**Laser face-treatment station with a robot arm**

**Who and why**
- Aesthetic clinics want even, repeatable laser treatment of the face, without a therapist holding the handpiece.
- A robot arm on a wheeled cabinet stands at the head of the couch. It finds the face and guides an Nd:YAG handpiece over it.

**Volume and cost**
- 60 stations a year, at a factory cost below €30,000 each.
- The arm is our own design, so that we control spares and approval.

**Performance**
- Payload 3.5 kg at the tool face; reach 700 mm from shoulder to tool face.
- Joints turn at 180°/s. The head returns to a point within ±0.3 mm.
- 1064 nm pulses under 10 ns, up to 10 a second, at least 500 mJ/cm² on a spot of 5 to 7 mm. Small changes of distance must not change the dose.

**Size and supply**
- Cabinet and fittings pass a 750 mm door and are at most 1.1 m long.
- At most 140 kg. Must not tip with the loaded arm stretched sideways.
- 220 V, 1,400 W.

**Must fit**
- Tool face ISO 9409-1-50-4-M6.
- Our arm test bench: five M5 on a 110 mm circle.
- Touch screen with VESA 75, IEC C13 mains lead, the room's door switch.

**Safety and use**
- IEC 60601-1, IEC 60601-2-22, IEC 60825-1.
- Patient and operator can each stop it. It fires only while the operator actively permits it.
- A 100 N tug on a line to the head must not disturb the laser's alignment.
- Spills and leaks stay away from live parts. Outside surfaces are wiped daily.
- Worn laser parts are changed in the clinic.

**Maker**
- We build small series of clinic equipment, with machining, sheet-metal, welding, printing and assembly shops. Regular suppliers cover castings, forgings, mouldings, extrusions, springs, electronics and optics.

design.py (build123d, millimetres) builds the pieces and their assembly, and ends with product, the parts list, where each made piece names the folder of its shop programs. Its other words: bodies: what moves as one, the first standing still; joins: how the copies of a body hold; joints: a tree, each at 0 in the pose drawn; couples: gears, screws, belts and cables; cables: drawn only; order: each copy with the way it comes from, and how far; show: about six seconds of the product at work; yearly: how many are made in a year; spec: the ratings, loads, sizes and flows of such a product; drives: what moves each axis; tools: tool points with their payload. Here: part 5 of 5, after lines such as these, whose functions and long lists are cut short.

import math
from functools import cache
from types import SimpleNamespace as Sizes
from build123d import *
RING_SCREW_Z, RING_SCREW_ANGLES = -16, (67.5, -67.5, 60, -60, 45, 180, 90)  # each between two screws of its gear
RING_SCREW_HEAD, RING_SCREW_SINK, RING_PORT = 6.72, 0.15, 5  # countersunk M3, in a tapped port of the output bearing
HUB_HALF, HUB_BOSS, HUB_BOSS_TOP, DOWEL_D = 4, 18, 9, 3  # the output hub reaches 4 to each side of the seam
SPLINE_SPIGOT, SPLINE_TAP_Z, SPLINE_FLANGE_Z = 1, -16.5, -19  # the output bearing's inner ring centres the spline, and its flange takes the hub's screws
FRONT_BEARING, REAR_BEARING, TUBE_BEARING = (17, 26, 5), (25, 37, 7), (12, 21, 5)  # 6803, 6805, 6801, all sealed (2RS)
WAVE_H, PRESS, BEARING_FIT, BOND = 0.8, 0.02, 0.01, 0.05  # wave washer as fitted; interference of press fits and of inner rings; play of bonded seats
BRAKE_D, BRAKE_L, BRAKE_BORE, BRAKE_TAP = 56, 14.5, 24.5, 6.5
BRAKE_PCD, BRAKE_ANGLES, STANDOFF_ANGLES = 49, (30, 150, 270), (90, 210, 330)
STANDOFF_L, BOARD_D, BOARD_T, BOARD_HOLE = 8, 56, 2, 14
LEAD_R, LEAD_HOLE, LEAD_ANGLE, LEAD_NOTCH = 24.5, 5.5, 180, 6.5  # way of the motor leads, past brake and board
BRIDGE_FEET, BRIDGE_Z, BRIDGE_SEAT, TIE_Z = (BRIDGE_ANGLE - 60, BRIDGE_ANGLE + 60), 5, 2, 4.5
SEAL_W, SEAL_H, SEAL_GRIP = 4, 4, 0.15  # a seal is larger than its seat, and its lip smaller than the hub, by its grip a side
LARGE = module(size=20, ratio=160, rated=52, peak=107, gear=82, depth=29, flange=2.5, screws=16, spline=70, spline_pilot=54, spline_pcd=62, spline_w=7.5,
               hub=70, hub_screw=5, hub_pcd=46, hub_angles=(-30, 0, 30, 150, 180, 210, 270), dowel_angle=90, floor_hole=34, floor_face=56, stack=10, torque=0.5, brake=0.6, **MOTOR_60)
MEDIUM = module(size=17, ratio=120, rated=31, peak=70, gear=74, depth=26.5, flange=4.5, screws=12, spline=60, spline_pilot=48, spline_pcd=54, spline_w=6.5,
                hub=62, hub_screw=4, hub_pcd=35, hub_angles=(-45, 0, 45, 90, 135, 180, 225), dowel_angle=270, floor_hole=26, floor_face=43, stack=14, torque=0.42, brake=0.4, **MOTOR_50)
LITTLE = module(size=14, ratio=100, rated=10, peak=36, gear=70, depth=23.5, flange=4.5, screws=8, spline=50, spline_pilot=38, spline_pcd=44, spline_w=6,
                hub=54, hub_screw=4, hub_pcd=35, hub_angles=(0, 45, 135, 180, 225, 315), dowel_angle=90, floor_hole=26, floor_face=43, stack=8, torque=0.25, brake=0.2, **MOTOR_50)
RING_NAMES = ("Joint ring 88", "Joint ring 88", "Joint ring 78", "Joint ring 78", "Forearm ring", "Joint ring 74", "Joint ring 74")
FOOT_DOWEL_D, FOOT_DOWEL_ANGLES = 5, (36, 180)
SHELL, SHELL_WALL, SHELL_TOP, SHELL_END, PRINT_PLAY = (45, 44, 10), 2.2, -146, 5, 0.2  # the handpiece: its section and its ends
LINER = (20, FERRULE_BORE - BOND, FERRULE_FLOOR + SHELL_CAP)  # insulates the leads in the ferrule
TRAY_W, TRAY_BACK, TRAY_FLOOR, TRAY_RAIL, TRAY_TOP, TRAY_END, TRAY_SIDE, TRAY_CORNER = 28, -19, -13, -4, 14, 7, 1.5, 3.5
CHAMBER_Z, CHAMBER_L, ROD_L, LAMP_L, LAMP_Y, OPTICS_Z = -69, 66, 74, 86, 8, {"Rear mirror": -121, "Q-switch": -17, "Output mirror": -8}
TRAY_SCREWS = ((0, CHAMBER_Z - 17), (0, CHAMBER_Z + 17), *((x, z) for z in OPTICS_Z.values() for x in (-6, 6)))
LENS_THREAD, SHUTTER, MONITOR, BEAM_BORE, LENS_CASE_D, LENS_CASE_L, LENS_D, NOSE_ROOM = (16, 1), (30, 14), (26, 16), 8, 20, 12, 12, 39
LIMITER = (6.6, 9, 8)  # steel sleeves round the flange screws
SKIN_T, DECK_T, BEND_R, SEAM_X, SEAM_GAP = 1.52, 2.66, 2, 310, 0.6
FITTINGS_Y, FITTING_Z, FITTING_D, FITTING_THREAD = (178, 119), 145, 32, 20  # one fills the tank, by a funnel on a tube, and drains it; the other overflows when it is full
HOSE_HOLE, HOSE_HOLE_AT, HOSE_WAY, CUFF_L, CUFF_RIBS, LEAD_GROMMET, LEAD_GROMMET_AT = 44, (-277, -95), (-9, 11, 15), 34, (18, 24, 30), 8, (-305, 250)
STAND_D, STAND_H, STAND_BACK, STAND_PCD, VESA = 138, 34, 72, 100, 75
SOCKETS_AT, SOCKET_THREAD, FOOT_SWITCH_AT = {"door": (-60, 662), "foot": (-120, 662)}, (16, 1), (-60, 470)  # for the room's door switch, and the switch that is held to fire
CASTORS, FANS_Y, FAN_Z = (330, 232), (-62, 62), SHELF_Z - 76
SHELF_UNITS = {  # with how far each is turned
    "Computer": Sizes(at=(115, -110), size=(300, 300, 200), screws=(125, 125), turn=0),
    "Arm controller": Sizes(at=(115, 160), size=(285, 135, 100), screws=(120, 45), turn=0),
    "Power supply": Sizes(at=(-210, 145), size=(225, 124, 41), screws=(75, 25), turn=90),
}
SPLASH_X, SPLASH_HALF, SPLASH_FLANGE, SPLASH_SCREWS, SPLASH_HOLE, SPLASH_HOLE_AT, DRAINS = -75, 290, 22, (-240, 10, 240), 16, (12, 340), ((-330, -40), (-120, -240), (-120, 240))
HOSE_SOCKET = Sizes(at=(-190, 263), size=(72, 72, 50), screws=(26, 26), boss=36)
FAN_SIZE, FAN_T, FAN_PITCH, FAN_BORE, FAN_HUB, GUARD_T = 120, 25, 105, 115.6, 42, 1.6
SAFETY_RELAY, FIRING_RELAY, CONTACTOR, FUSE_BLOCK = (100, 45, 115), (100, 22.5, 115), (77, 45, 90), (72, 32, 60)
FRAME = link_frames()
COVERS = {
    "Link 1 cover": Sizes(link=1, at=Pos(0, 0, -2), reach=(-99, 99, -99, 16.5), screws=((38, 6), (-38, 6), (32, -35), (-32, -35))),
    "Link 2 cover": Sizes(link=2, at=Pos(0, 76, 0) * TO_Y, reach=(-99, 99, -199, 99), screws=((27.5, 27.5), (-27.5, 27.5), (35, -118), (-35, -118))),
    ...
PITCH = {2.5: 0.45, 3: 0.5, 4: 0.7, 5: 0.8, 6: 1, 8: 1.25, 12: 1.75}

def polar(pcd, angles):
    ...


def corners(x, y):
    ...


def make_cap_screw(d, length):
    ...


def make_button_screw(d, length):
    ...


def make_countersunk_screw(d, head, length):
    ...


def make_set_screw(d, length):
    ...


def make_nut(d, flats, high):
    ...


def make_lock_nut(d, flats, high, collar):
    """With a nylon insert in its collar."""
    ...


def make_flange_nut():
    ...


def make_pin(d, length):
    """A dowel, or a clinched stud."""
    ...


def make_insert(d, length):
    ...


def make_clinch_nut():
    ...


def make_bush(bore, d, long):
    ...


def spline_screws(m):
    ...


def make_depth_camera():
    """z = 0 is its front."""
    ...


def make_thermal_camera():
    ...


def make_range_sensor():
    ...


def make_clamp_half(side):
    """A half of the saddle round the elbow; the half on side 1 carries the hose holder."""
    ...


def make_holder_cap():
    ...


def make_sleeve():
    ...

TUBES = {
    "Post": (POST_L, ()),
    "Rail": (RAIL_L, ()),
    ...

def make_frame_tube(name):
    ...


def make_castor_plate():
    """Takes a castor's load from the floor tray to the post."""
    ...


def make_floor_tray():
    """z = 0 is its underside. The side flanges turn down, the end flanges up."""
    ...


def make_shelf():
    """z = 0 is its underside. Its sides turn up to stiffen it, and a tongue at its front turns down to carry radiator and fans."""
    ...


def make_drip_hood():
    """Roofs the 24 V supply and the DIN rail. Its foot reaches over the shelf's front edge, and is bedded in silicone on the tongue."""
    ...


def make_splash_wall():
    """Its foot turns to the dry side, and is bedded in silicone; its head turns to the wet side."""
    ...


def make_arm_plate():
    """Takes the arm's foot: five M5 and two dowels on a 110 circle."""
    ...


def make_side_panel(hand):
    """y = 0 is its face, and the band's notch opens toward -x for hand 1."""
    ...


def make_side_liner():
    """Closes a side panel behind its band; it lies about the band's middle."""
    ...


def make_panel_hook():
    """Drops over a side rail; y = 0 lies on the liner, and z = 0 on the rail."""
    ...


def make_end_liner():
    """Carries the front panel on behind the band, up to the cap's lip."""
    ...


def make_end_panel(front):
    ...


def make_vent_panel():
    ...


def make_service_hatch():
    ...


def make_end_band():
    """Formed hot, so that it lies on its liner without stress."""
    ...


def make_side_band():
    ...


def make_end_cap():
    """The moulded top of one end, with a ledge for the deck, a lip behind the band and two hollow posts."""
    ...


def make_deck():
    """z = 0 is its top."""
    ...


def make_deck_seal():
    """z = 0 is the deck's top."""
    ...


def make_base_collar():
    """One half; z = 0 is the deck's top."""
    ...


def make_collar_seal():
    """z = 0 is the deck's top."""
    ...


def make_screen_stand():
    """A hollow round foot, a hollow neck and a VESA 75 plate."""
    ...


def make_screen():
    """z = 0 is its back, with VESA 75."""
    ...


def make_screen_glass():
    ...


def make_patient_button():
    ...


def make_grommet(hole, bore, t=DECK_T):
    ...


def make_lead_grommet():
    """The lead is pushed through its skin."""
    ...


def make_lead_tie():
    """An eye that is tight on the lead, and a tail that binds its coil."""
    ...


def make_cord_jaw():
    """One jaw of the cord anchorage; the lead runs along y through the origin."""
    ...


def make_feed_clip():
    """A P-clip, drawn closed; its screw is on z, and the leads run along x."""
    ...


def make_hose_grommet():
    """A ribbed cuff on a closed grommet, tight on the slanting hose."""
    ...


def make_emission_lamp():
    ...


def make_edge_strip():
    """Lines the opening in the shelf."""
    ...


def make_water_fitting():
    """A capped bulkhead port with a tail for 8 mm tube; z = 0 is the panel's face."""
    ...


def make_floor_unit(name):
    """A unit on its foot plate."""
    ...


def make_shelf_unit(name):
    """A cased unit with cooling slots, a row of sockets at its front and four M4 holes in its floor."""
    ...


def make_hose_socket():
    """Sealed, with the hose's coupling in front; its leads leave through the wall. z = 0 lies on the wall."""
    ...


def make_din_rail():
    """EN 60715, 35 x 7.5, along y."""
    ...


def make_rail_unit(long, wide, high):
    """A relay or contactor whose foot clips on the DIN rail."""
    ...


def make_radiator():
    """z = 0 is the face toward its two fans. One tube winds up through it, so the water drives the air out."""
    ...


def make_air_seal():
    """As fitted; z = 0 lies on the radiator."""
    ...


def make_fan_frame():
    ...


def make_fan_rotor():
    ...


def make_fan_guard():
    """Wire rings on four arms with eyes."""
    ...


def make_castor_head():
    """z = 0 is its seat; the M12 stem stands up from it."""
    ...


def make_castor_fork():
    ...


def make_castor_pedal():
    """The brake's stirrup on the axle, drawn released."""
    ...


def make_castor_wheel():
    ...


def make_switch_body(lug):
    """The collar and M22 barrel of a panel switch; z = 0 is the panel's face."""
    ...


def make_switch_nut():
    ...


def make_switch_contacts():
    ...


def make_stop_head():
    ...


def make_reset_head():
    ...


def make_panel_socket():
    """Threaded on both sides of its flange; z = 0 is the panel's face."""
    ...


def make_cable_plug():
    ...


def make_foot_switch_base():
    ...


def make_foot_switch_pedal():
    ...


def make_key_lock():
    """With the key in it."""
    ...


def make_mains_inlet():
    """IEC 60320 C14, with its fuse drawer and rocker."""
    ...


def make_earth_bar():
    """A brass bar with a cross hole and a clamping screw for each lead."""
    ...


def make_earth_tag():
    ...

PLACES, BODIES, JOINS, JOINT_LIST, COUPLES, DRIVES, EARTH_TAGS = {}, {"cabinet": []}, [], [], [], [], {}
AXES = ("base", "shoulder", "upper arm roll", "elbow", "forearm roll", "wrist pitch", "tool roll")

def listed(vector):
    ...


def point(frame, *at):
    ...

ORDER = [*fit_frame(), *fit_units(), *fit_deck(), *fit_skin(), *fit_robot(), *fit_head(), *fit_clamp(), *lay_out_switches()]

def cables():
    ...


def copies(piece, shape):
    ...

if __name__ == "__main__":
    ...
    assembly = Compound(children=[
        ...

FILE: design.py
        *copies("Ferrule liner", make_bush(*LINER)),  # Ferrule liner
        *copies("Depth camera", make_depth_camera()),  # Depth camera
        *copies("Thermal camera", make_thermal_camera()),  # Thermal camera
        *copies("Range sensor", make_range_sensor()),  # Range sensor
        *copies("Clamp arm half", make_clamp_half(1)),  # Clamp arm half
        *copies("Clamp back half", make_clamp_half(-1)),  # Clamp back half
        *copies("Hose holder cap", make_holder_cap()),  # Hose holder cap
        *copies("Post", make_frame_tube("Post")),  # Post
        *copies("Rail", make_frame_tube("Rail")),  # Rail
        *copies("Bearer", make_frame_tube("Bearer")),  # Bearer
        *copies("Beam", make_frame_tube("Beam")),  # Beam
        *copies("Leg", make_frame_tube("Leg")),  # Leg
        *copies("End rail", make_frame_tube("End rail")),  # End rail
        *copies("Large sleeve", make_sleeve()),  # Large sleeve
        *copies("Floor tray", make_floor_tray()),  # Floor tray
        *copies("Castor plate", make_castor_plate()),  # Castor plate
        *copies("Shelf", make_shelf()),  # Shelf
        *copies("Splash wall", make_splash_wall()),  # Splash wall
        *copies("Drip hood", make_drip_hood()),  # Drip hood
        *copies("Arm plate", make_arm_plate()),  # Arm plate
        *copies("Deck", make_deck()),  # Deck
        *copies("Base collar", make_base_collar()),  # Base collar
        *copies("Collar seal", make_collar_seal()),  # Collar seal
        *copies("End cap", make_end_cap()),  # End cap
        *copies("End band", make_end_band()),  # End band
        *copies("Side band", make_side_band()),  # Side band
        *copies("End liner", make_end_liner()),  # End liner
        *copies("Side liner", make_side_liner()),  # Side liner
        *copies("Panel hook", make_panel_hook()),  # Panel hook
        *copies("Emission lamp", make_emission_lamp()),  # Emission lamp
        *copies("Vent panel", make_vent_panel()),  # Vent panel
        *copies("Service hatch", make_service_hatch()),  # Service hatch
        *copies("Screen stand", make_screen_stand()),  # Screen stand
        *copies("Front panel", make_end_panel(True)),  # Front panel
        *copies("Rear panel", make_end_panel(False)),  # Rear panel
        *copies("Near side panel", make_side_panel(1)),  # Near side panel
        *copies("Far side panel", make_side_panel(-1)),  # Far side panel
        *copies("Screen", make_screen()),  # Screen
        *copies("Screen glass", make_screen_glass()),  # Screen glass
        *copies("Patient button", make_patient_button()),  # Patient button
        *copies("Water fitting", make_water_fitting()),  # Water fitting
        *copies("Radiator", make_radiator()),  # Radiator
        *copies("Air seal", make_air_seal()),  # Air seal
        *copies("Fan frame", make_fan_frame()),  # Fan frame
        *copies("Fan rotor", make_fan_rotor()),  # Fan rotor
        *copies("Fan guard", make_fan_guard()),  # Fan guard
        *copies("Castor head", make_castor_head()),  # Castor head
        *copies("Castor fork", make_castor_fork()),  # Castor fork
        *copies("Castor pedal", make_castor_pedal()),  # Castor pedal
        *copies("Castor wheel", make_castor_wheel()),  # Castor wheel
        *copies("Mains inlet", make_mains_inlet()),  # Mains inlet
        *copies("Earth bar", make_earth_bar()),  # Earth bar
        *copies("Earth tag", make_earth_tag()),  # Earth tag
        *copies("Toothed washer", make_bush(4.3, 8, 0.5)),  # Toothed washer
        *copies("Stop head", make_stop_head()),  # Stop head
        *copies("Key lock", make_key_lock()),  # Key lock
        *copies("DIN rail", make_din_rail()),  # DIN rail
        *copies("Hose grommet", make_hose_grommet()),  # Hose grommet
        *copies("Screen grommet", make_grommet(HOSE_HOLE, 5)),  # Screen grommet
        *copies("Wall grommet", make_grommet(SPLASH_HOLE, 10, SKIN_T)),  # Wall grommet
        *copies("Deck seal", make_deck_seal()),  # Deck seal
        *copies("Lead grommet", make_lead_grommet()),  # Lead grommet
        *copies("Cord saddle", make_cord_jaw()),  # Cord saddle
        *copies("Cord clamp", make_cord_jaw()),  # Cord clamp
        *copies("Lead tie", make_lead_tie()),  # Lead tie
        *copies("Arm harness clip", make_feed_clip()),  # Arm harness clip
        *copies("Edge strip", make_edge_strip()),  # Edge strip
        *copies("Coolant tank", make_floor_unit("Coolant tank")),  # Coolant tank
        *copies("Coolant pump", make_floor_unit("Coolant pump")),  # Coolant pump
        *copies("Water filter", make_floor_unit("Water filter")),  # Water filter
        *copies("Lamp supply", make_floor_unit("Lamp supply")),  # Lamp supply
        *copies("Isolating transformer", make_floor_unit("Isolating transformer")),  # Isolating transformer
        *copies("Computer", make_shelf_unit("Computer")),  # Computer
        *copies("Arm controller", make_shelf_unit("Arm controller")),  # Arm controller
        *copies("Power supply", make_shelf_unit("Power supply")),  # Power supply
        *copies("Hose socket", make_hose_socket()),  # Hose socket
        *copies("Safety relay", make_rail_unit(*SAFETY_RELAY)),  # Safety relay
        *copies("Contactor", make_rail_unit(*CONTACTOR)),  # Contactor
        *copies("Firing relay", make_rail_unit(*FIRING_RELAY)),  # Firing relay
        *copies("Shutter relay", make_rail_unit(*FIRING_RELAY)),  # Shutter relay
        *copies("Fuse block", make_rail_unit(*FUSE_BLOCK)),  # Fuse block
        *copies("Stop body", make_switch_body(False)),  # Stop body
        *copies("Stop nut", make_switch_nut()),  # Stop nut
        *copies("Stop contacts", make_switch_contacts()),  # Stop contacts
        *copies("Reset body", make_switch_body(False)),  # Reset body
        *copies("Reset head", make_reset_head()),  # Reset head
        *copies("Reset nut", make_switch_nut()),  # Reset nut
        *copies("Reset contacts", make_switch_contacts()),  # Reset contacts
        *copies("Panel socket", make_panel_socket()),  # Panel socket
        *copies("Socket nut", make_nut(SOCKET_THREAD[0], 19, 3)),  # Socket nut
        *copies("Cable plug", make_cable_plug()),  # Cable plug
        *copies("Foot switch base", make_foot_switch_base()),  # Foot switch base
        *copies("Foot switch pedal", make_foot_switch_pedal()),  # Foot switch pedal
        *copies("Key body", make_switch_body(True)),  # Key body
        *copies("Key nut", make_switch_nut()),  # Key nut
        *copies("Key contacts", make_switch_contacts()),  # Key contacts
        *copies("Screw M2.5x5", make_cap_screw(2.5, 5)),  # Screw M2.5x5
        *copies("Screw M2.5x20", make_cap_screw(2.5, 20)),  # Screw M2.5x20
        *copies("Screw M3x8", make_cap_screw(3, 8)),  # Screw M3x8
        *copies("Screw M3x10", make_cap_screw(3, 10)),  # Screw M3x10
        *copies("Screw M3x16", make_cap_screw(3, 16)),  # Screw M3x16
        *copies("Screw M3x30", make_cap_screw(3, 30)),  # Screw M3x30
        *copies("Screw M4x6", make_cap_screw(4, 6)),  # Screw M4x6
        *copies("Screw M4x8", make_cap_screw(4, 8)),  # Screw M4x8
        *copies("Screw M4x10", make_cap_screw(4, 10)),  # Screw M4x10
        *copies("Screw M4x12", make_cap_screw(4, 12)),  # Screw M4x12
        *copies("Screw M4x35", make_cap_screw(4, 35)),  # Screw M4x35
        *copies("Screw M5x12", make_cap_screw(5, 12)),  # Screw M5x12
        *copies("Screw M5x20", make_cap_screw(5, 20)),  # Screw M5x20
        *copies("Screw M6x16", make_cap_screw(6, 16)),  # Screw M6x16
        *copies("Screw M6x50", make_cap_screw(6, 50)),  # Screw M6x50
        *copies("Cover screw", make_cap_screw(2.5, 10)),  # Cover screw
        *copies("Lid screw", make_cap_screw(3, 8)),  # Lid screw
        *copies("Ring screw", make_countersunk_screw(3, RING_SCREW_HEAD, 6)),  # Ring screw
        *copies("Panel screw", make_button_screw(4, 8)),  # Panel screw
        *copies("Set screw", make_set_screw(3, 8)),  # Set screw
        *copies("Nut M3", make_nut(3, 5.5, 2.4)),  # Nut M3
        *copies("Nut M4", make_nut(4, 7, 3.2)),  # Nut M4
        *copies("Flange nut", make_flange_nut()),  # Flange nut
        *copies("Lock nut M6", make_lock_nut(6, 10, 5.2, 1.8)),  # Lock nut M6
        *copies("Lock nut M12", make_lock_nut(12, 18, 10.8, 3.6)),  # Lock nut M12
        *copies("Fitting nut", make_nut(FITTING_THREAD, 26, 5)),  # Fitting nut
        *copies("Clinch nut", make_clinch_nut()),  # Clinch nut
        *copies("Stud M4x12", make_pin(4, 12)),  # Stud M4x12
        *copies("Stud M4x35", make_pin(4, 35)),  # Stud M4x35
        *copies("Deck stud M4x12", make_pin(4, 12)),  # Deck stud M4x12
        *copies("Deck stud M4x16", make_pin(4, 16)),  # Deck stud M4x16
        *copies("Deck stud M4x35", make_pin(4, 35)),  # Deck stud M4x35
        *copies("Dowel 3x10", make_pin(DOWEL_D, 10)),  # Dowel 3x10
        *copies("Dowel 5x16", make_pin(FOOT_DOWEL_D, 16)),  # Dowel 5x16
        *copies("Dowel 6x16", make_pin(6, 16)),  # Dowel 6x16
        *copies("Compression limiter", make_bush(*LIMITER)),  # Compression limiter
        *copies("Lead sleeve", make_bush(LEAD_HOLE - 0.6, LEAD_HOLE - BOND, REAR_BEARING[2])),  # Lead sleeve
        *copies("Insert M3x5", make_insert(3, 5)),  # Insert M3x5
        *copies("Insert M4x8", make_insert(4, 8)),  # Insert M4x8
    ])


# ---------------------------------------------------------------- product
WHITE, CABINET_WHITE, DECK_GREY, IVORY, BRIGHT = "#f3f2ec paint", "#ece7dc paint", "#a4a6a0 paint", "#efe4cc plastic", "anodised aluminium"
ALUMINIUM, SHEET = "aluminium 6061-T6", "steel DC01"


def made(names, material, finish, **more):
    return {name: {"folder": name.lower().replace(" ", "_"), "material": material, "finish": finish, **more} for name in names}


def bought(name, material, finish, grams, threads=(), **more):
    return {"bought": name, "material": material, "finish": finish, "grams": grams, **({"threads": list(threads)} if threads else {}), **more}


def thread(d, start, end, male=False, pitch=None):
    return {"male": male, "d": d, "pitch": pitch or PITCH[d], "from": listed(start), "to": listed(end)}


def holes(d, spots, z0, z1):
    return [thread(d, (x, y, z0), (x, y, z1)) for x, y in spots]


def module_pieces(m, gear_grams, motor_grams):
    """Grams of flexspline, outer ring, inner ring, circular spline and wave generator; of stack, coil ends and rotor."""
    gear = f"strain wave reducer, hat type with crossed roller bearing, high-torque size {m.size}, {m.gear} across, {m.ratio}:1, {m.rated} N m rated, {m.peak} N m peak"
    motor = f"frameless torque motor {m.stator} x {m.stack}, 24 V, {m.torque} N m"
    brake = f"thin spring-applied brake {BRAKE_D} x {BRAKE_L}, {m.brake} N m, 24 V to open, 1.4 W to hold"
    parts = ("Flexspline", "Output bearing outer ring", "Output bearing inner ring", "Circular spline", "Wave generator")
    taps = {"Output bearing inner ring": holes(3, spline_screws(m), m.z_spline, SPLINE_TAP_Z),
            "Output bearing outer ring": [thread(3, (m.gear / 2 - 0.4, 0, RING_SCREW_Z), (m.gear / 2 - RING_PORT, 0, RING_SCREW_Z))]}
    return {
        **{f"{part} {m.size}": bought(gear, "steel", "steel", grams, taps.get(part, ())) for part, grams in zip(parts, gear_grams)},
        f"Stator {m.size}": bought(motor + ", stator", "steel", "dark grey paint", motor_grams[0]),
        f"Windings {m.size}": bought(motor + ", stator", "copper", "copper", motor_grams[1]),
        f"Rotor {m.size}": bought(motor + ", magnet rotor", "steel", "nickel", motor_grams[2]),
        f"Output seal {m.size}": bought(f"lip seal {m.hub} x {m.hub + 2 * SEAL_W} x {SEAL_H}, NBR", "rubber NBR", "black rubber", 3),
        f"Brake body {m.size}": bought(brake, "steel", "blackened steel", 150, holes(2.5, polar(BRAKE_PCD, STANDOFF_ANGLES), -BRAKE_L, 7 - BRAKE_L)),
        f"Brake disc {m.size}": bought(brake, "steel", "steel", 15),
        **made([f"Motor housing {m.size}", f"Output hub {m.size}"], ALUMINIUM, "aluminium"),
        **made([f"Rotor shaft {m.size}"], "steel C45", "steel"),
        **made([f"Cable tube {m.size}"], "stainless steel 304", "stainless steel"),
    }


HARNESS, CASTOR = "keyed in-line plug and socket, 2 poles 20 A and 2 signal poles", "swivel castor with a long, low brake pedal, wheel 75, stem M12, 60 kg"
CHAMBER = "water-cooled laser pump chamber with insulating end blocks, Nd:YAG rod 6 x 74 and xenon flash lamp 6 x 86 sealed in O-rings"
FAN, SCREEN_UNIT = "fan 120 mm, 24 V 4 W", "touch monitor 13 inch, 12 V 15 W, VESA 75"
RESET, FOOT = "push button for a 22 hole, momentary, flush, 1 NO, 24 V", "foot switch, momentary, 10 A 250 V, 132 x 170, guard"
STOP, KEY = "emergency stop, mushroom 40, for a 22 hole, 2 NC, 24 V", "key switch for a 22 hole, 2 NO, 24 V"
BARREL, RING_NUT = [thread(22, (0, 0, -13), (0, 0, -0.5), True, 1.5)], [thread(22, (0, 0, -6), (0, 0, 0), False, 1.5)]
PIECES = {
    **module_pieces(LARGE, (50, 225, 195, 97, 88), (100, 30, 55)),
    **module_pieces(MEDIUM, (43, 180, 162, 63, 53), (88, 18, 52)),
    **module_pieces(LITTLE, (40, 195, 115, 42, 34), (50, 18, 35)),
    **made([*RING_NAMES, "Tool body", "Tool flange"], ALUMINIUM, BRIGHT),
    **made(["Arm base", *(f"Link {k}" for k in range(1, 7))], "aluminium A356", WHITE),
    **made([*COVERS, "Handpiece shell", "Sensor lid"], "PA12", WHITE),
    **made(["Drive board"], "FR4", "green"),
    **{f"{name} bearing {ring} ring": {"bought": f"BEARING {size}"} for name, size in (("Front", 6803), ("Rear", 6805), ("Tube", 6801)) for ring in ("inner", "outer")},
    **made(["Seal plate 60", "Seal plate 50"], ALUMINIUM, "aluminium"),
    "Input seal": bought("lip seal 22 x 28 x 4, FKM", "rubber FKM", "black rubber", 1),
    "Tube bush": bought("flanged cable bush 8.9 x 10.3 x 5", "PTFE", "white plastic", 0.3),
    "Lead grip": bought("slit rubber cable bush for a 10.3 hole, tight on a 5 mm bundle", "silicone", "black rubber", 0.5),
    **made(["Lead bridge"], "PA12", IVORY),

    "Cable tie": bought("cable tie 2.5 x 100, nylon, 80 N", "PA66", "black plastic", 0.3, flexible=True),
    "Lead tie": bought("rubber cord tie for a 3.5 mm lead", "rubber", "black rubber", 0.3),
    "Parallel key": bought("parallel key DIN6885 A 2 x 2 x 8, steel C45", "steel C45", "steel", 0.24),
    "Harness plug": bought(HARNESS, "PA6", "black plastic", 2),
    "Harness socket": bought(HARNESS, "PA6", "black plastic", 2),
    "Wave washer": bought("wave washer 21 x 26, 1.6 free", "spring steel", "blackened steel", 0.6, flexible=True),
    "Circlip": bought("snap ring for bores SB 21, section 1.75 x 1, without lugs", "spring steel", "blackened steel", 0.8, flexible=True),
    "Rotor encoder ring": bought("magnetic nonius ring 24 x 43, 32 pole pairs of 2 mm poles, on a steel carrier", "steel", "black", 22),
    "Output encoder ring": bought("magnetic nonius ring 12 x 29, 32 pole pairs of 1.28 mm poles, on a steel carrier", "steel", "black", 6),
    **{name: bought(f"hexagon standoff M2.5 x {long}, male-female", "brass", "brass", grams, [thread(2.5, (0, 0, 0), (0, 0, -5), True), thread(2.5, (0, 0, long), (0, 0, 1.5))])
       for name, long, grams in (("Standoff", STANDOFF_L, 1), ("Bridge standoff", BRIDGE_Z, 0.8))},
    "Lead sleeve": bought("insulating sleeve 4.9 x 5.5 x 7", "PVC", "white plastic", 0.05),
    "Tool socket": bought("M8 panel socket, 4 poles, 24 V and RS-485", "brass", "nickel", 5),
    "Tool fuse": bought("axial fuse 3.6 x 10, quick, 2 A, 250 V, sleeved", "glass", "black plastic", 0.5),
    **made(["Head cradle"], "PA12", IVORY),
    **made(["Clamp arm half", "Clamp back half", "Hose holder cap"], "PA12", "#ecdfd3 plastic"),
    **made(["Resonator tray"], ALUMINIUM, "aluminium", threads=[thread(LENS_THREAD[0], (0, 0, SHELL_END), (0, 0, SHELL_END - TRAY_END), False, LENS_THREAD[1])]),
    **made(["Hose ferrule"], "stainless steel 303", "chrome"),
    **made(["Lens case"], ALUMINIUM, "aluminium", threads=[thread(LENS_THREAD[0], (0, 0, -2), (0, 0, -TRAY_END), True, LENS_THREAD[1])]),
    "Exit window": bought("plane window 12 x 2, fused silica, coated for 1064 nm", "glass", "clear", 0.5),
    **{name: bought(sold_as, "aluminium", "black", grams, [thread(LENS_THREAD[0], (0, 0, 0), (0, 0, 1 - TRAY_END), True, LENS_THREAD[1]),
                                                           thread(LENS_THREAD[0], (0, 0, long), (0, 0, long - TRAY_END - 0.5), False, LENS_THREAD[1])]) for name, sold_as, grams, (_, long) in (
        ("Shutter", "laser safety shutter, aperture 8, closed by a spring in 10 ms, 24 V 2 W to open, with position switch; its blade dumps the beam", 30, SHUTTER),
        ("Energy monitor", "laser pulse energy monitor with 1% pick-off, two photodiodes and a red aiming diode of 1 mW, 5 V", 20, MONITOR))},
    "Sensor hub": bought("potted sensor hub: two USB ports and three I2C ports of 3.3 V, on one USB lead, 5 V", "ABS", "black plastic", 4),
    "Lamp boot": bought("flash lamp boot 20 kV, straight, with clip and lead", "silicone", "red rubber", 0.7),
    "Return boot": bought("flash lamp boot 20 kV, 180 degrees, with clip and lead", "silicone", "red rubber", 1),
    "Pump chamber": bought(CHAMBER, "stainless steel", "stainless steel", 130,
                           [thread(3, (x, TRAY_FLOOR, z - CHAMBER_Z), (x, TRAY_FLOOR + 7, z - CHAMBER_Z)) for x, z in TRAY_SCREWS[:2]]),
    "Front end block": bought(CHAMBER, "PEEK", "#b5a58c plastic", 7),
    "Rear end block": bought(CHAMBER, "PEEK", "#b5a58c plastic", 8),
    "Laser rod": bought(CHAMBER, "glass", "#d9b8dc plastic", 9),
    "Flash lamp": bought(CHAMBER, "glass", "clear", 5),
    **{name: bought(f"{optic}, in an adjustable mount", "aluminium", "black", 8, [thread(3, (x, TRAY_FLOOR, 0), (x, TRAY_FLOOR + 7, 0)) for x, _ in TRAY_SCREWS[2:4]])
       for name, optic in zip(OPTICS_Z, ("resonator mirror 8 mm, 99.8% reflecting at 1064 nm", "passive Q-switch, Cr:YAG 8 x 3, 30% initial transmission", "resonator mirror 8 mm, 40% reflecting at 1064 nm"))},
    "Ferrule liner": bought("insulating sleeve 20 x 21", "PVC", "white plastic", 0.6),
    "Depth camera": bought("structured-light depth camera, USB, 5 V 2 W", "aluminium", "#3a3a3c paint", 35),
    "Thermal camera": bought("thermal camera 160 x 120 on its board, USB, 5 V 0.5 W", "ABS", "black plastic", 8),
    "Compression limiter": bought("knurled compression limiter M6, 9 x 8", "steel", "zinc steel", 1.8),
    "Range sensor": bought("time-of-flight sensor, 8 mm, 3.3 V", "ABS", "black plastic", 0.5),
    **made([*TUBES, "Large sleeve", "Castor plate"], "mild steel S235", "dark grey paint"),
    **made(["Floor tray"], SHEET, "dark grey paint"),
    **made(["Shelf", "Splash wall"], "galvanised steel DX51D", "zinc steel"),
    **made(["Drip hood"], "aluminium 5052-H32", "aluminium"),
    **made(["Arm plate"], ALUMINIUM, "aluminium"),
    **made(["Front panel", "Rear panel", "Near side panel", "Far side panel", "Vent panel", "Service hatch", "End liner", "Side liner", "Panel hook"], SHEET, CABINET_WHITE),
    **made(["Deck"], SHEET, DECK_GREY),
    **made(["Base collar"], "PA12", DECK_GREY),
    "Collar seal": bought("polyurethane sealant, dark grey, bead 4 x 8", "rubber PU", "#4a4740 rubber", 12),
    **made(["End cap"], "ABS V0", CABINET_WHITE),
    **made(["End band", "Side band"], "acrylic", "#6f675e plastic"),
    **made(["Screen stand"], "PA12", "black paint"),
    "Screen": bought(SCREEN_UNIT, "ABS", "black plastic", 1600, holes(4, corners(VESA / 2, VESA / 2), 0, 9)),
    "Screen glass": bought(SCREEN_UNIT, "glass", "#15130f plastic", 250),
    "Patient button": bought("patient's stop button, 2 NC, 24 V, with lead", "ABS", "black plastic", 60),
    "Hose grommet": bought("slanted sealing boot for a 24 mm hose in a 44 mm hole", "rubber EPDM", "#c9c9c1 rubber", 14),
    "Screen grommet": bought("membrane grommet for a 44 mm hole, tight on a 5 mm lead", "rubber EPDM", "black rubber", 11),
    "Wall grommet": bought("rubber grommet for a 16 mm hole, 16 x 10", "rubber", "black rubber", 1),
    "Lead grommet": bought("rubber grommet for an 8 mm hole, 8 x 5, with a skin that is tight on a 3.5 mm lead", "rubber", "black rubber", 0.4),
    **{name: bought("nylon cord anchorage for leads of 3 to 4 mm, two jaws, for two M4 at 16, 60 N", "PA66", "black plastic", 1) for name in ("Cord saddle", "Cord clamp")},
    "Arm harness clip": bought("screw-down nylon cable clamp for a 5 mm bundle, M4", "PA6", "black plastic", 0.6),
    "Air seal": bought("self-adhesive foam strip 8 wide, 12 thick when free, 790 long", "foam EPDM", "black rubber", 9),
    "Deck seal": bought("rubber edge seal, L section 4.4 x 3.7, 2520 long", "rubber EPDM", "#4a4740 rubber", 32),
    "Emission lamp": bought("LED bar 110 x 18, amber, 24 V 1.5 W", "PC", "white plastic", 15),
    "Edge strip": bought("rubber edge grommet strip for 1.5 mm sheet, 290 long", "rubber", "black rubber", 6),
    "Water fitting": bought("capped bulkhead water port M20, tail for 8 mm tube", "stainless steel 316", "chrome", 60, [thread(FITTING_THREAD, (0, 0, 0), (0, 0, -12), True, 1.5)]),
    "Fitting nut": bought("lock nut M20 x 1.5", "brass", "nickel", 11, [thread(FITTING_THREAD, (0, 0, 0), (0, 0, 5), False, 1.5)]),
    "Coolant tank": bought("coolant tank 4 l, filled, with flow switch and 40 C thermostat", "HDPE", "white plastic", 4700),
    "Coolant pump": bought("diaphragm water pump 24 V 40 W, 2.3 l/min at 2.5 bar, bypass at 3 bar, wetted parts PP and EPDM", "PP", "black plastic", 950),
    "Water filter": bought("water filter housing, filled, with a cartridge of mixed-bed deioniser and 5 micron filter, 6 bar", "PP", "white plastic", 750),
    "Lamp supply": bought("flash lamp supply 220 V, limited to 500 W, with capacitors, which it dumps when its enable input opens, guarded", "steel", "zinc steel", 8000),
    "Isolating transformer": bought("toroidal medical isolating transformer 220 V 1500 VA, 96% efficient, class F, with filter and thermal fuse", "steel", "dark grey plastic", 11000),
    **{name: bought(sold_as, "steel", finish, grams, holes(4, corners(*SHELF_UNITS[name].screws), 0, 9)) for name, sold_as, finish, grams in (
        ("Computer", "computer 220 V 150 W, 12 GB, with input and output card", "black paint", 5500),
        ("Arm controller", "arm control box 24 V 400 W, with braking resistor, stop input, RS-485 and network", "white paint", 4000),
        ("Power supply", "enclosed power supply 220 V to 24 V, 600 W, 88% efficient", "aluminium", 1300))},
    "Hose socket": bought("sealed handpiece socket for water, lamp leads and signals", "POM", "dark grey plastic", 350, holes(4, corners(*HOSE_SOCKET.screws), 0, 9)),
    "DIN rail": bought("DIN rail 35 x 7.5 x 264", "steel", "zinc steel", 93),
    "Safety relay": bought("safety relay, two channels, monitored manual reset, instant contacts and contacts delayed 0.5 s, 24 V, with rail clip", "PA6", "yellow plastic", 320),
    **{name: bought("relay with force-guided contacts, 4 NO and 2 NC, coil 24 V, with rail clip", "PA6", "grey plastic", 150) for name in ("Firing relay", "Shutter relay")},
    "Fuse block": bought("fuse block, four ways: 15 A slow, 3 A, 2 A and 1 A, 24 V, with rail clip", "PA6", "grey plastic", 90),
    "Contactor": bought("contactor 25 A with mirror contact, coil 24 V, with rail clip", "PA6", "grey plastic", 350),
    "Radiator": bought("water radiator for two 120 fans, one stainless serpentine tube in dry aluminium fins", "stainless steel 316", "black paint", 1000,
                       holes(4, [(v + x, y) for v in FANS_Y for x, y in corners(FAN_PITCH / 2, FAN_PITCH / 2)], 0, -12)),
    "Fan frame": bought(FAN, "PBT-GF30", "black plastic", 102),
    "Fan rotor": bought(FAN, "PBT-GF30", "dark grey plastic", 70),
    "Fan guard": bought("wire finger guard for a 120 fan", "steel", "chrome", 30),
    "Castor head": bought(CASTOR, "steel", "zinc steel", 69, [thread(12, (0, 0, 0), (0, 0, 25), True)]),
    "Castor fork": bought(CASTOR, "steel", "zinc steel", 156),
    "Castor pedal": bought(CASTOR, "PA6-GF30", "#d8d4ca plastic", 22),
    "Castor wheel": bought(CASTOR, "rubber", "black rubber", 101),
    "Mains inlet": bought("mains inlet IEC C14 with two-pole switch and fuse, 250 V 10 A", "PA6", "black plastic", 30),
    "Earth bar": bought("brass earth bar, 8 ways", "brass", "brass", 45),
    "Earth tag": bought("ring terminal M4", "copper", "tin", 0.7),
    "Toothed washer": bought("toothed lock washer DIN 6798 A 4.3", "spring steel", "zinc steel", 0.1),
    "Stop body": bought(STOP, "PA6", "yellow plastic", 14, BARREL),
    "Stop head": bought(STOP, "PA6", "red plastic", 14),
    "Stop nut": bought(STOP, "PA6", "grey plastic", 4, RING_NUT),
    "Stop contacts": bought(STOP, "PA6", "grey plastic", 28),
    "Key body": bought(KEY, "PA6", "black plastic", 12, BARREL),
    "Key lock": bought(KEY, "zinc", "chrome", 24),
    "Key nut": bought(KEY, "PA6", "grey plastic", 3, RING_NUT),
    "Key contacts": bought(KEY, "PA6", "grey plastic", 20),
    "Reset body": bought(RESET, "PA6", "black plastic", 12, BARREL),
    "Reset head": bought(RESET, "PC", "blue plastic", 1),
    "Reset nut": bought(RESET, "PA6", "grey plastic", 3, RING_NUT),
    "Reset contacts": bought(RESET, "PA6", "grey plastic", 19),
    "Foot switch base": bought(FOOT, "ABS", "black plastic", 483),
    "Foot switch pedal": bought(FOOT, "ABS", "grey plastic", 56),
    "Panel socket": bought("round panel socket M16 x 1, 4 poles, 24 V", "zinc", "nickel", 14, [thread(SOCKET_THREAD[0], (0, 0, z0), (0, 0, z1), True, SOCKET_THREAD[1]) for z0, z1 in ((0, -9), (2.5, 10))]),
    "Socket nut": bought("lock nut M16 x 1", "brass", "nickel", 2.5, [thread(SOCKET_THREAD[0], (0, 0, 0), (0, 0, 3), False, SOCKET_THREAD[1])]),
    "Cable plug": bought("round cable plug M16 x 1, 4 poles, 24 V", "zinc", "nickel", 16, [thread(SOCKET_THREAD[0], (0, 0, 4), (0, 0, 10), False, SOCKET_THREAD[1])]),
    "Flange nut": bought("serrated flange nut M4, class 8, zinc plated", "steel", "zinc steel", 1.46, [thread(4, (0, 0, 0), (0, 0, 4.6))]),
    **{name: {"bought": name.replace(kind, standard)} for name in PLACES
       for kind, standard in (("Screw", "ISO4762"), ("Nut", "ISO4032"), ("Lock nut", "ISO7040"), ("Dowel", "ISO2338"), ("Insert", "INSERT")) if name.startswith(kind + " ")},
    **{name: {"bought": name.replace(kind, "STUD"), "finish": paint} for name in PLACES  # their flush heads are coated with the panel
       for kind, paint in (("Stud", CABINET_WHITE), ("Deck stud", DECK_GREY)) if name.startswith(kind + " ")},
    "Cover screw": {"bought": "ISO4762 M2.5x10", "finish": WHITE},
    "Lid screw": {"bought": "ISO4762 M3x8", "finish": WHITE},
    "Ring screw": {"bought": "ISO10642 M3x6", "finish": "blackened steel"},
    "Panel screw": {"bought": "ISO7380 M4x8"},
    "Set screw": {"bought": "ISO4026 M3x8"},
    "Clinch nut": {"bought": "CLINCH M4"},
}
PASSES = (
    (-20, 18, 12, -8, 22, -22, -55), (16, 18, -12, -8, -22, -22, 50), (0, 52, 8, -26, 5, -72, -19), (-6, 55, 8, -22, 12, -70, -25), (6, 55, 8, -22, -2, -70, -13), (0,) * 7,
)

product = {
    "name": "Laser face-treatment station with a seven-axis arm",
    "yearly": 60,
    "pieces": PIECES,
    "bodies": BODIES,
    "joins": JOINS,
    "joints": JOINT_LIST,
    "couples": COUPLES,
    "drives": DRIVES,
    "tools": [{"on": "Tool flange-1", "at": point(FRAME[7], 0, 0, 0), "payload_kg": 3.5}],
    # Supply rails, and what hangs on them:
    #   220 V, 10 A, from the fused and switched inlet over the isolating transformer (1500 VA): computer, 24 V supply and, over the lamp contactor, the lamp supply.
    #   24 V, 25 A, from that supply over four fuses: a slow 15 A to arm contactor, arm controller and arm (8 A usual, 17 A at most, while it speeds up); 3 A to the pump; 1 A to both fans;
    #     2 A to the safety relay and, behind it, contactor coils, firing relay, shutter relay, shutter and the three emission lamps.
    #   The power pair (2 x 1.5 mm2) ends in ferrules in the 17.5 A terminals of each drive board, in and out, and the RS-485 pair in keyed plugs. Both run through the
    #     cable tubes, with a keyed plug under the base and one in each link. In the tool body they are crimped to the short leads of the tool socket (4 A), the plus over a 2 A fuse.
    #   Each drive board: three-phase bridge to its motor by a terminal and three cores of 1.5 mm2 (10 A steady, 20 A for a second), a switch and a keyed socket for its
    #     brake (0.7 A to open, then pulsed), and 5 V for the two chips that read the encoder rings.
    #   Both emergency stops, patient's button, key, door switch, flow switch and thermostat go to the two-channel safety relay. At once it drops the lamp contactor and
    #     both relays, opens the lamp supply's enable, which dumps the capacitors, and has the controller ramp the arm down; after 0.5 s it drops the arm contactor,
    #     and the brakes close. The reset button arms it, through the mirror contacts of both contactors and both relays.
    #   The firing relay pulls while the safety relay is in and the computer says ready, and passes the trigger. The shutter relay pulls only while the foot switch is held too.
    #     The monitor lies before the shutter, so warm-up and test shots are measured against the closed blade before any pulse leaves.
    #     The emission lamps shine from ready on. The computer reads the shutter's switch and each pulse's energy, and takes ready away if either is wrong.
    #   5 V and 12 V from the computer: screen and, through the hose, energy monitor and sensor hub, which feeds both cameras and, with 3.3 V, the three range sensors.
    #     The hose also holds lamp leads, earth and water.
    #   Earth: from the inlet to a stud of its own on the frame; from the bar beside it to panels, deck, shelf, arm and resonator; in the mains leads to the units.
    #   Vent panel, hatch, splash wall and hood are earthed by their screws, on bare patches.
    # Deionised water runs from the tank over pump, filter, hose, pump chamber and radiator back to the tank, under its level. It wets only stainless steel, glass and plastics.
    # 2 l/min take about 2.4 bar, 1.5 of them in the hose's two tubes 6 x 4, and the lamp's mean 250 W warm them by 1.8 K.
    "cables": cables(),
    "order": ORDER,
    "show": [{"move": {**dict(zip(AXES, angles)), "fan 1": 720 * k, "fan 2": 720 * k}, "seconds": 1.2} for k, angles in enumerate(PASSES, 1)],
    # The mass is an estimate: 13.7 kg of arm, with head, cabinet and filled cooling circuit.
    "spec": {"grams": 130000, "volts": 220, "watts": 1400,
             "mates": [["Tool flange-1", "PCD 50"], ["Arm base-1", "PCD 110"], ["Screen stand-1", "VESA 75"]]},
}
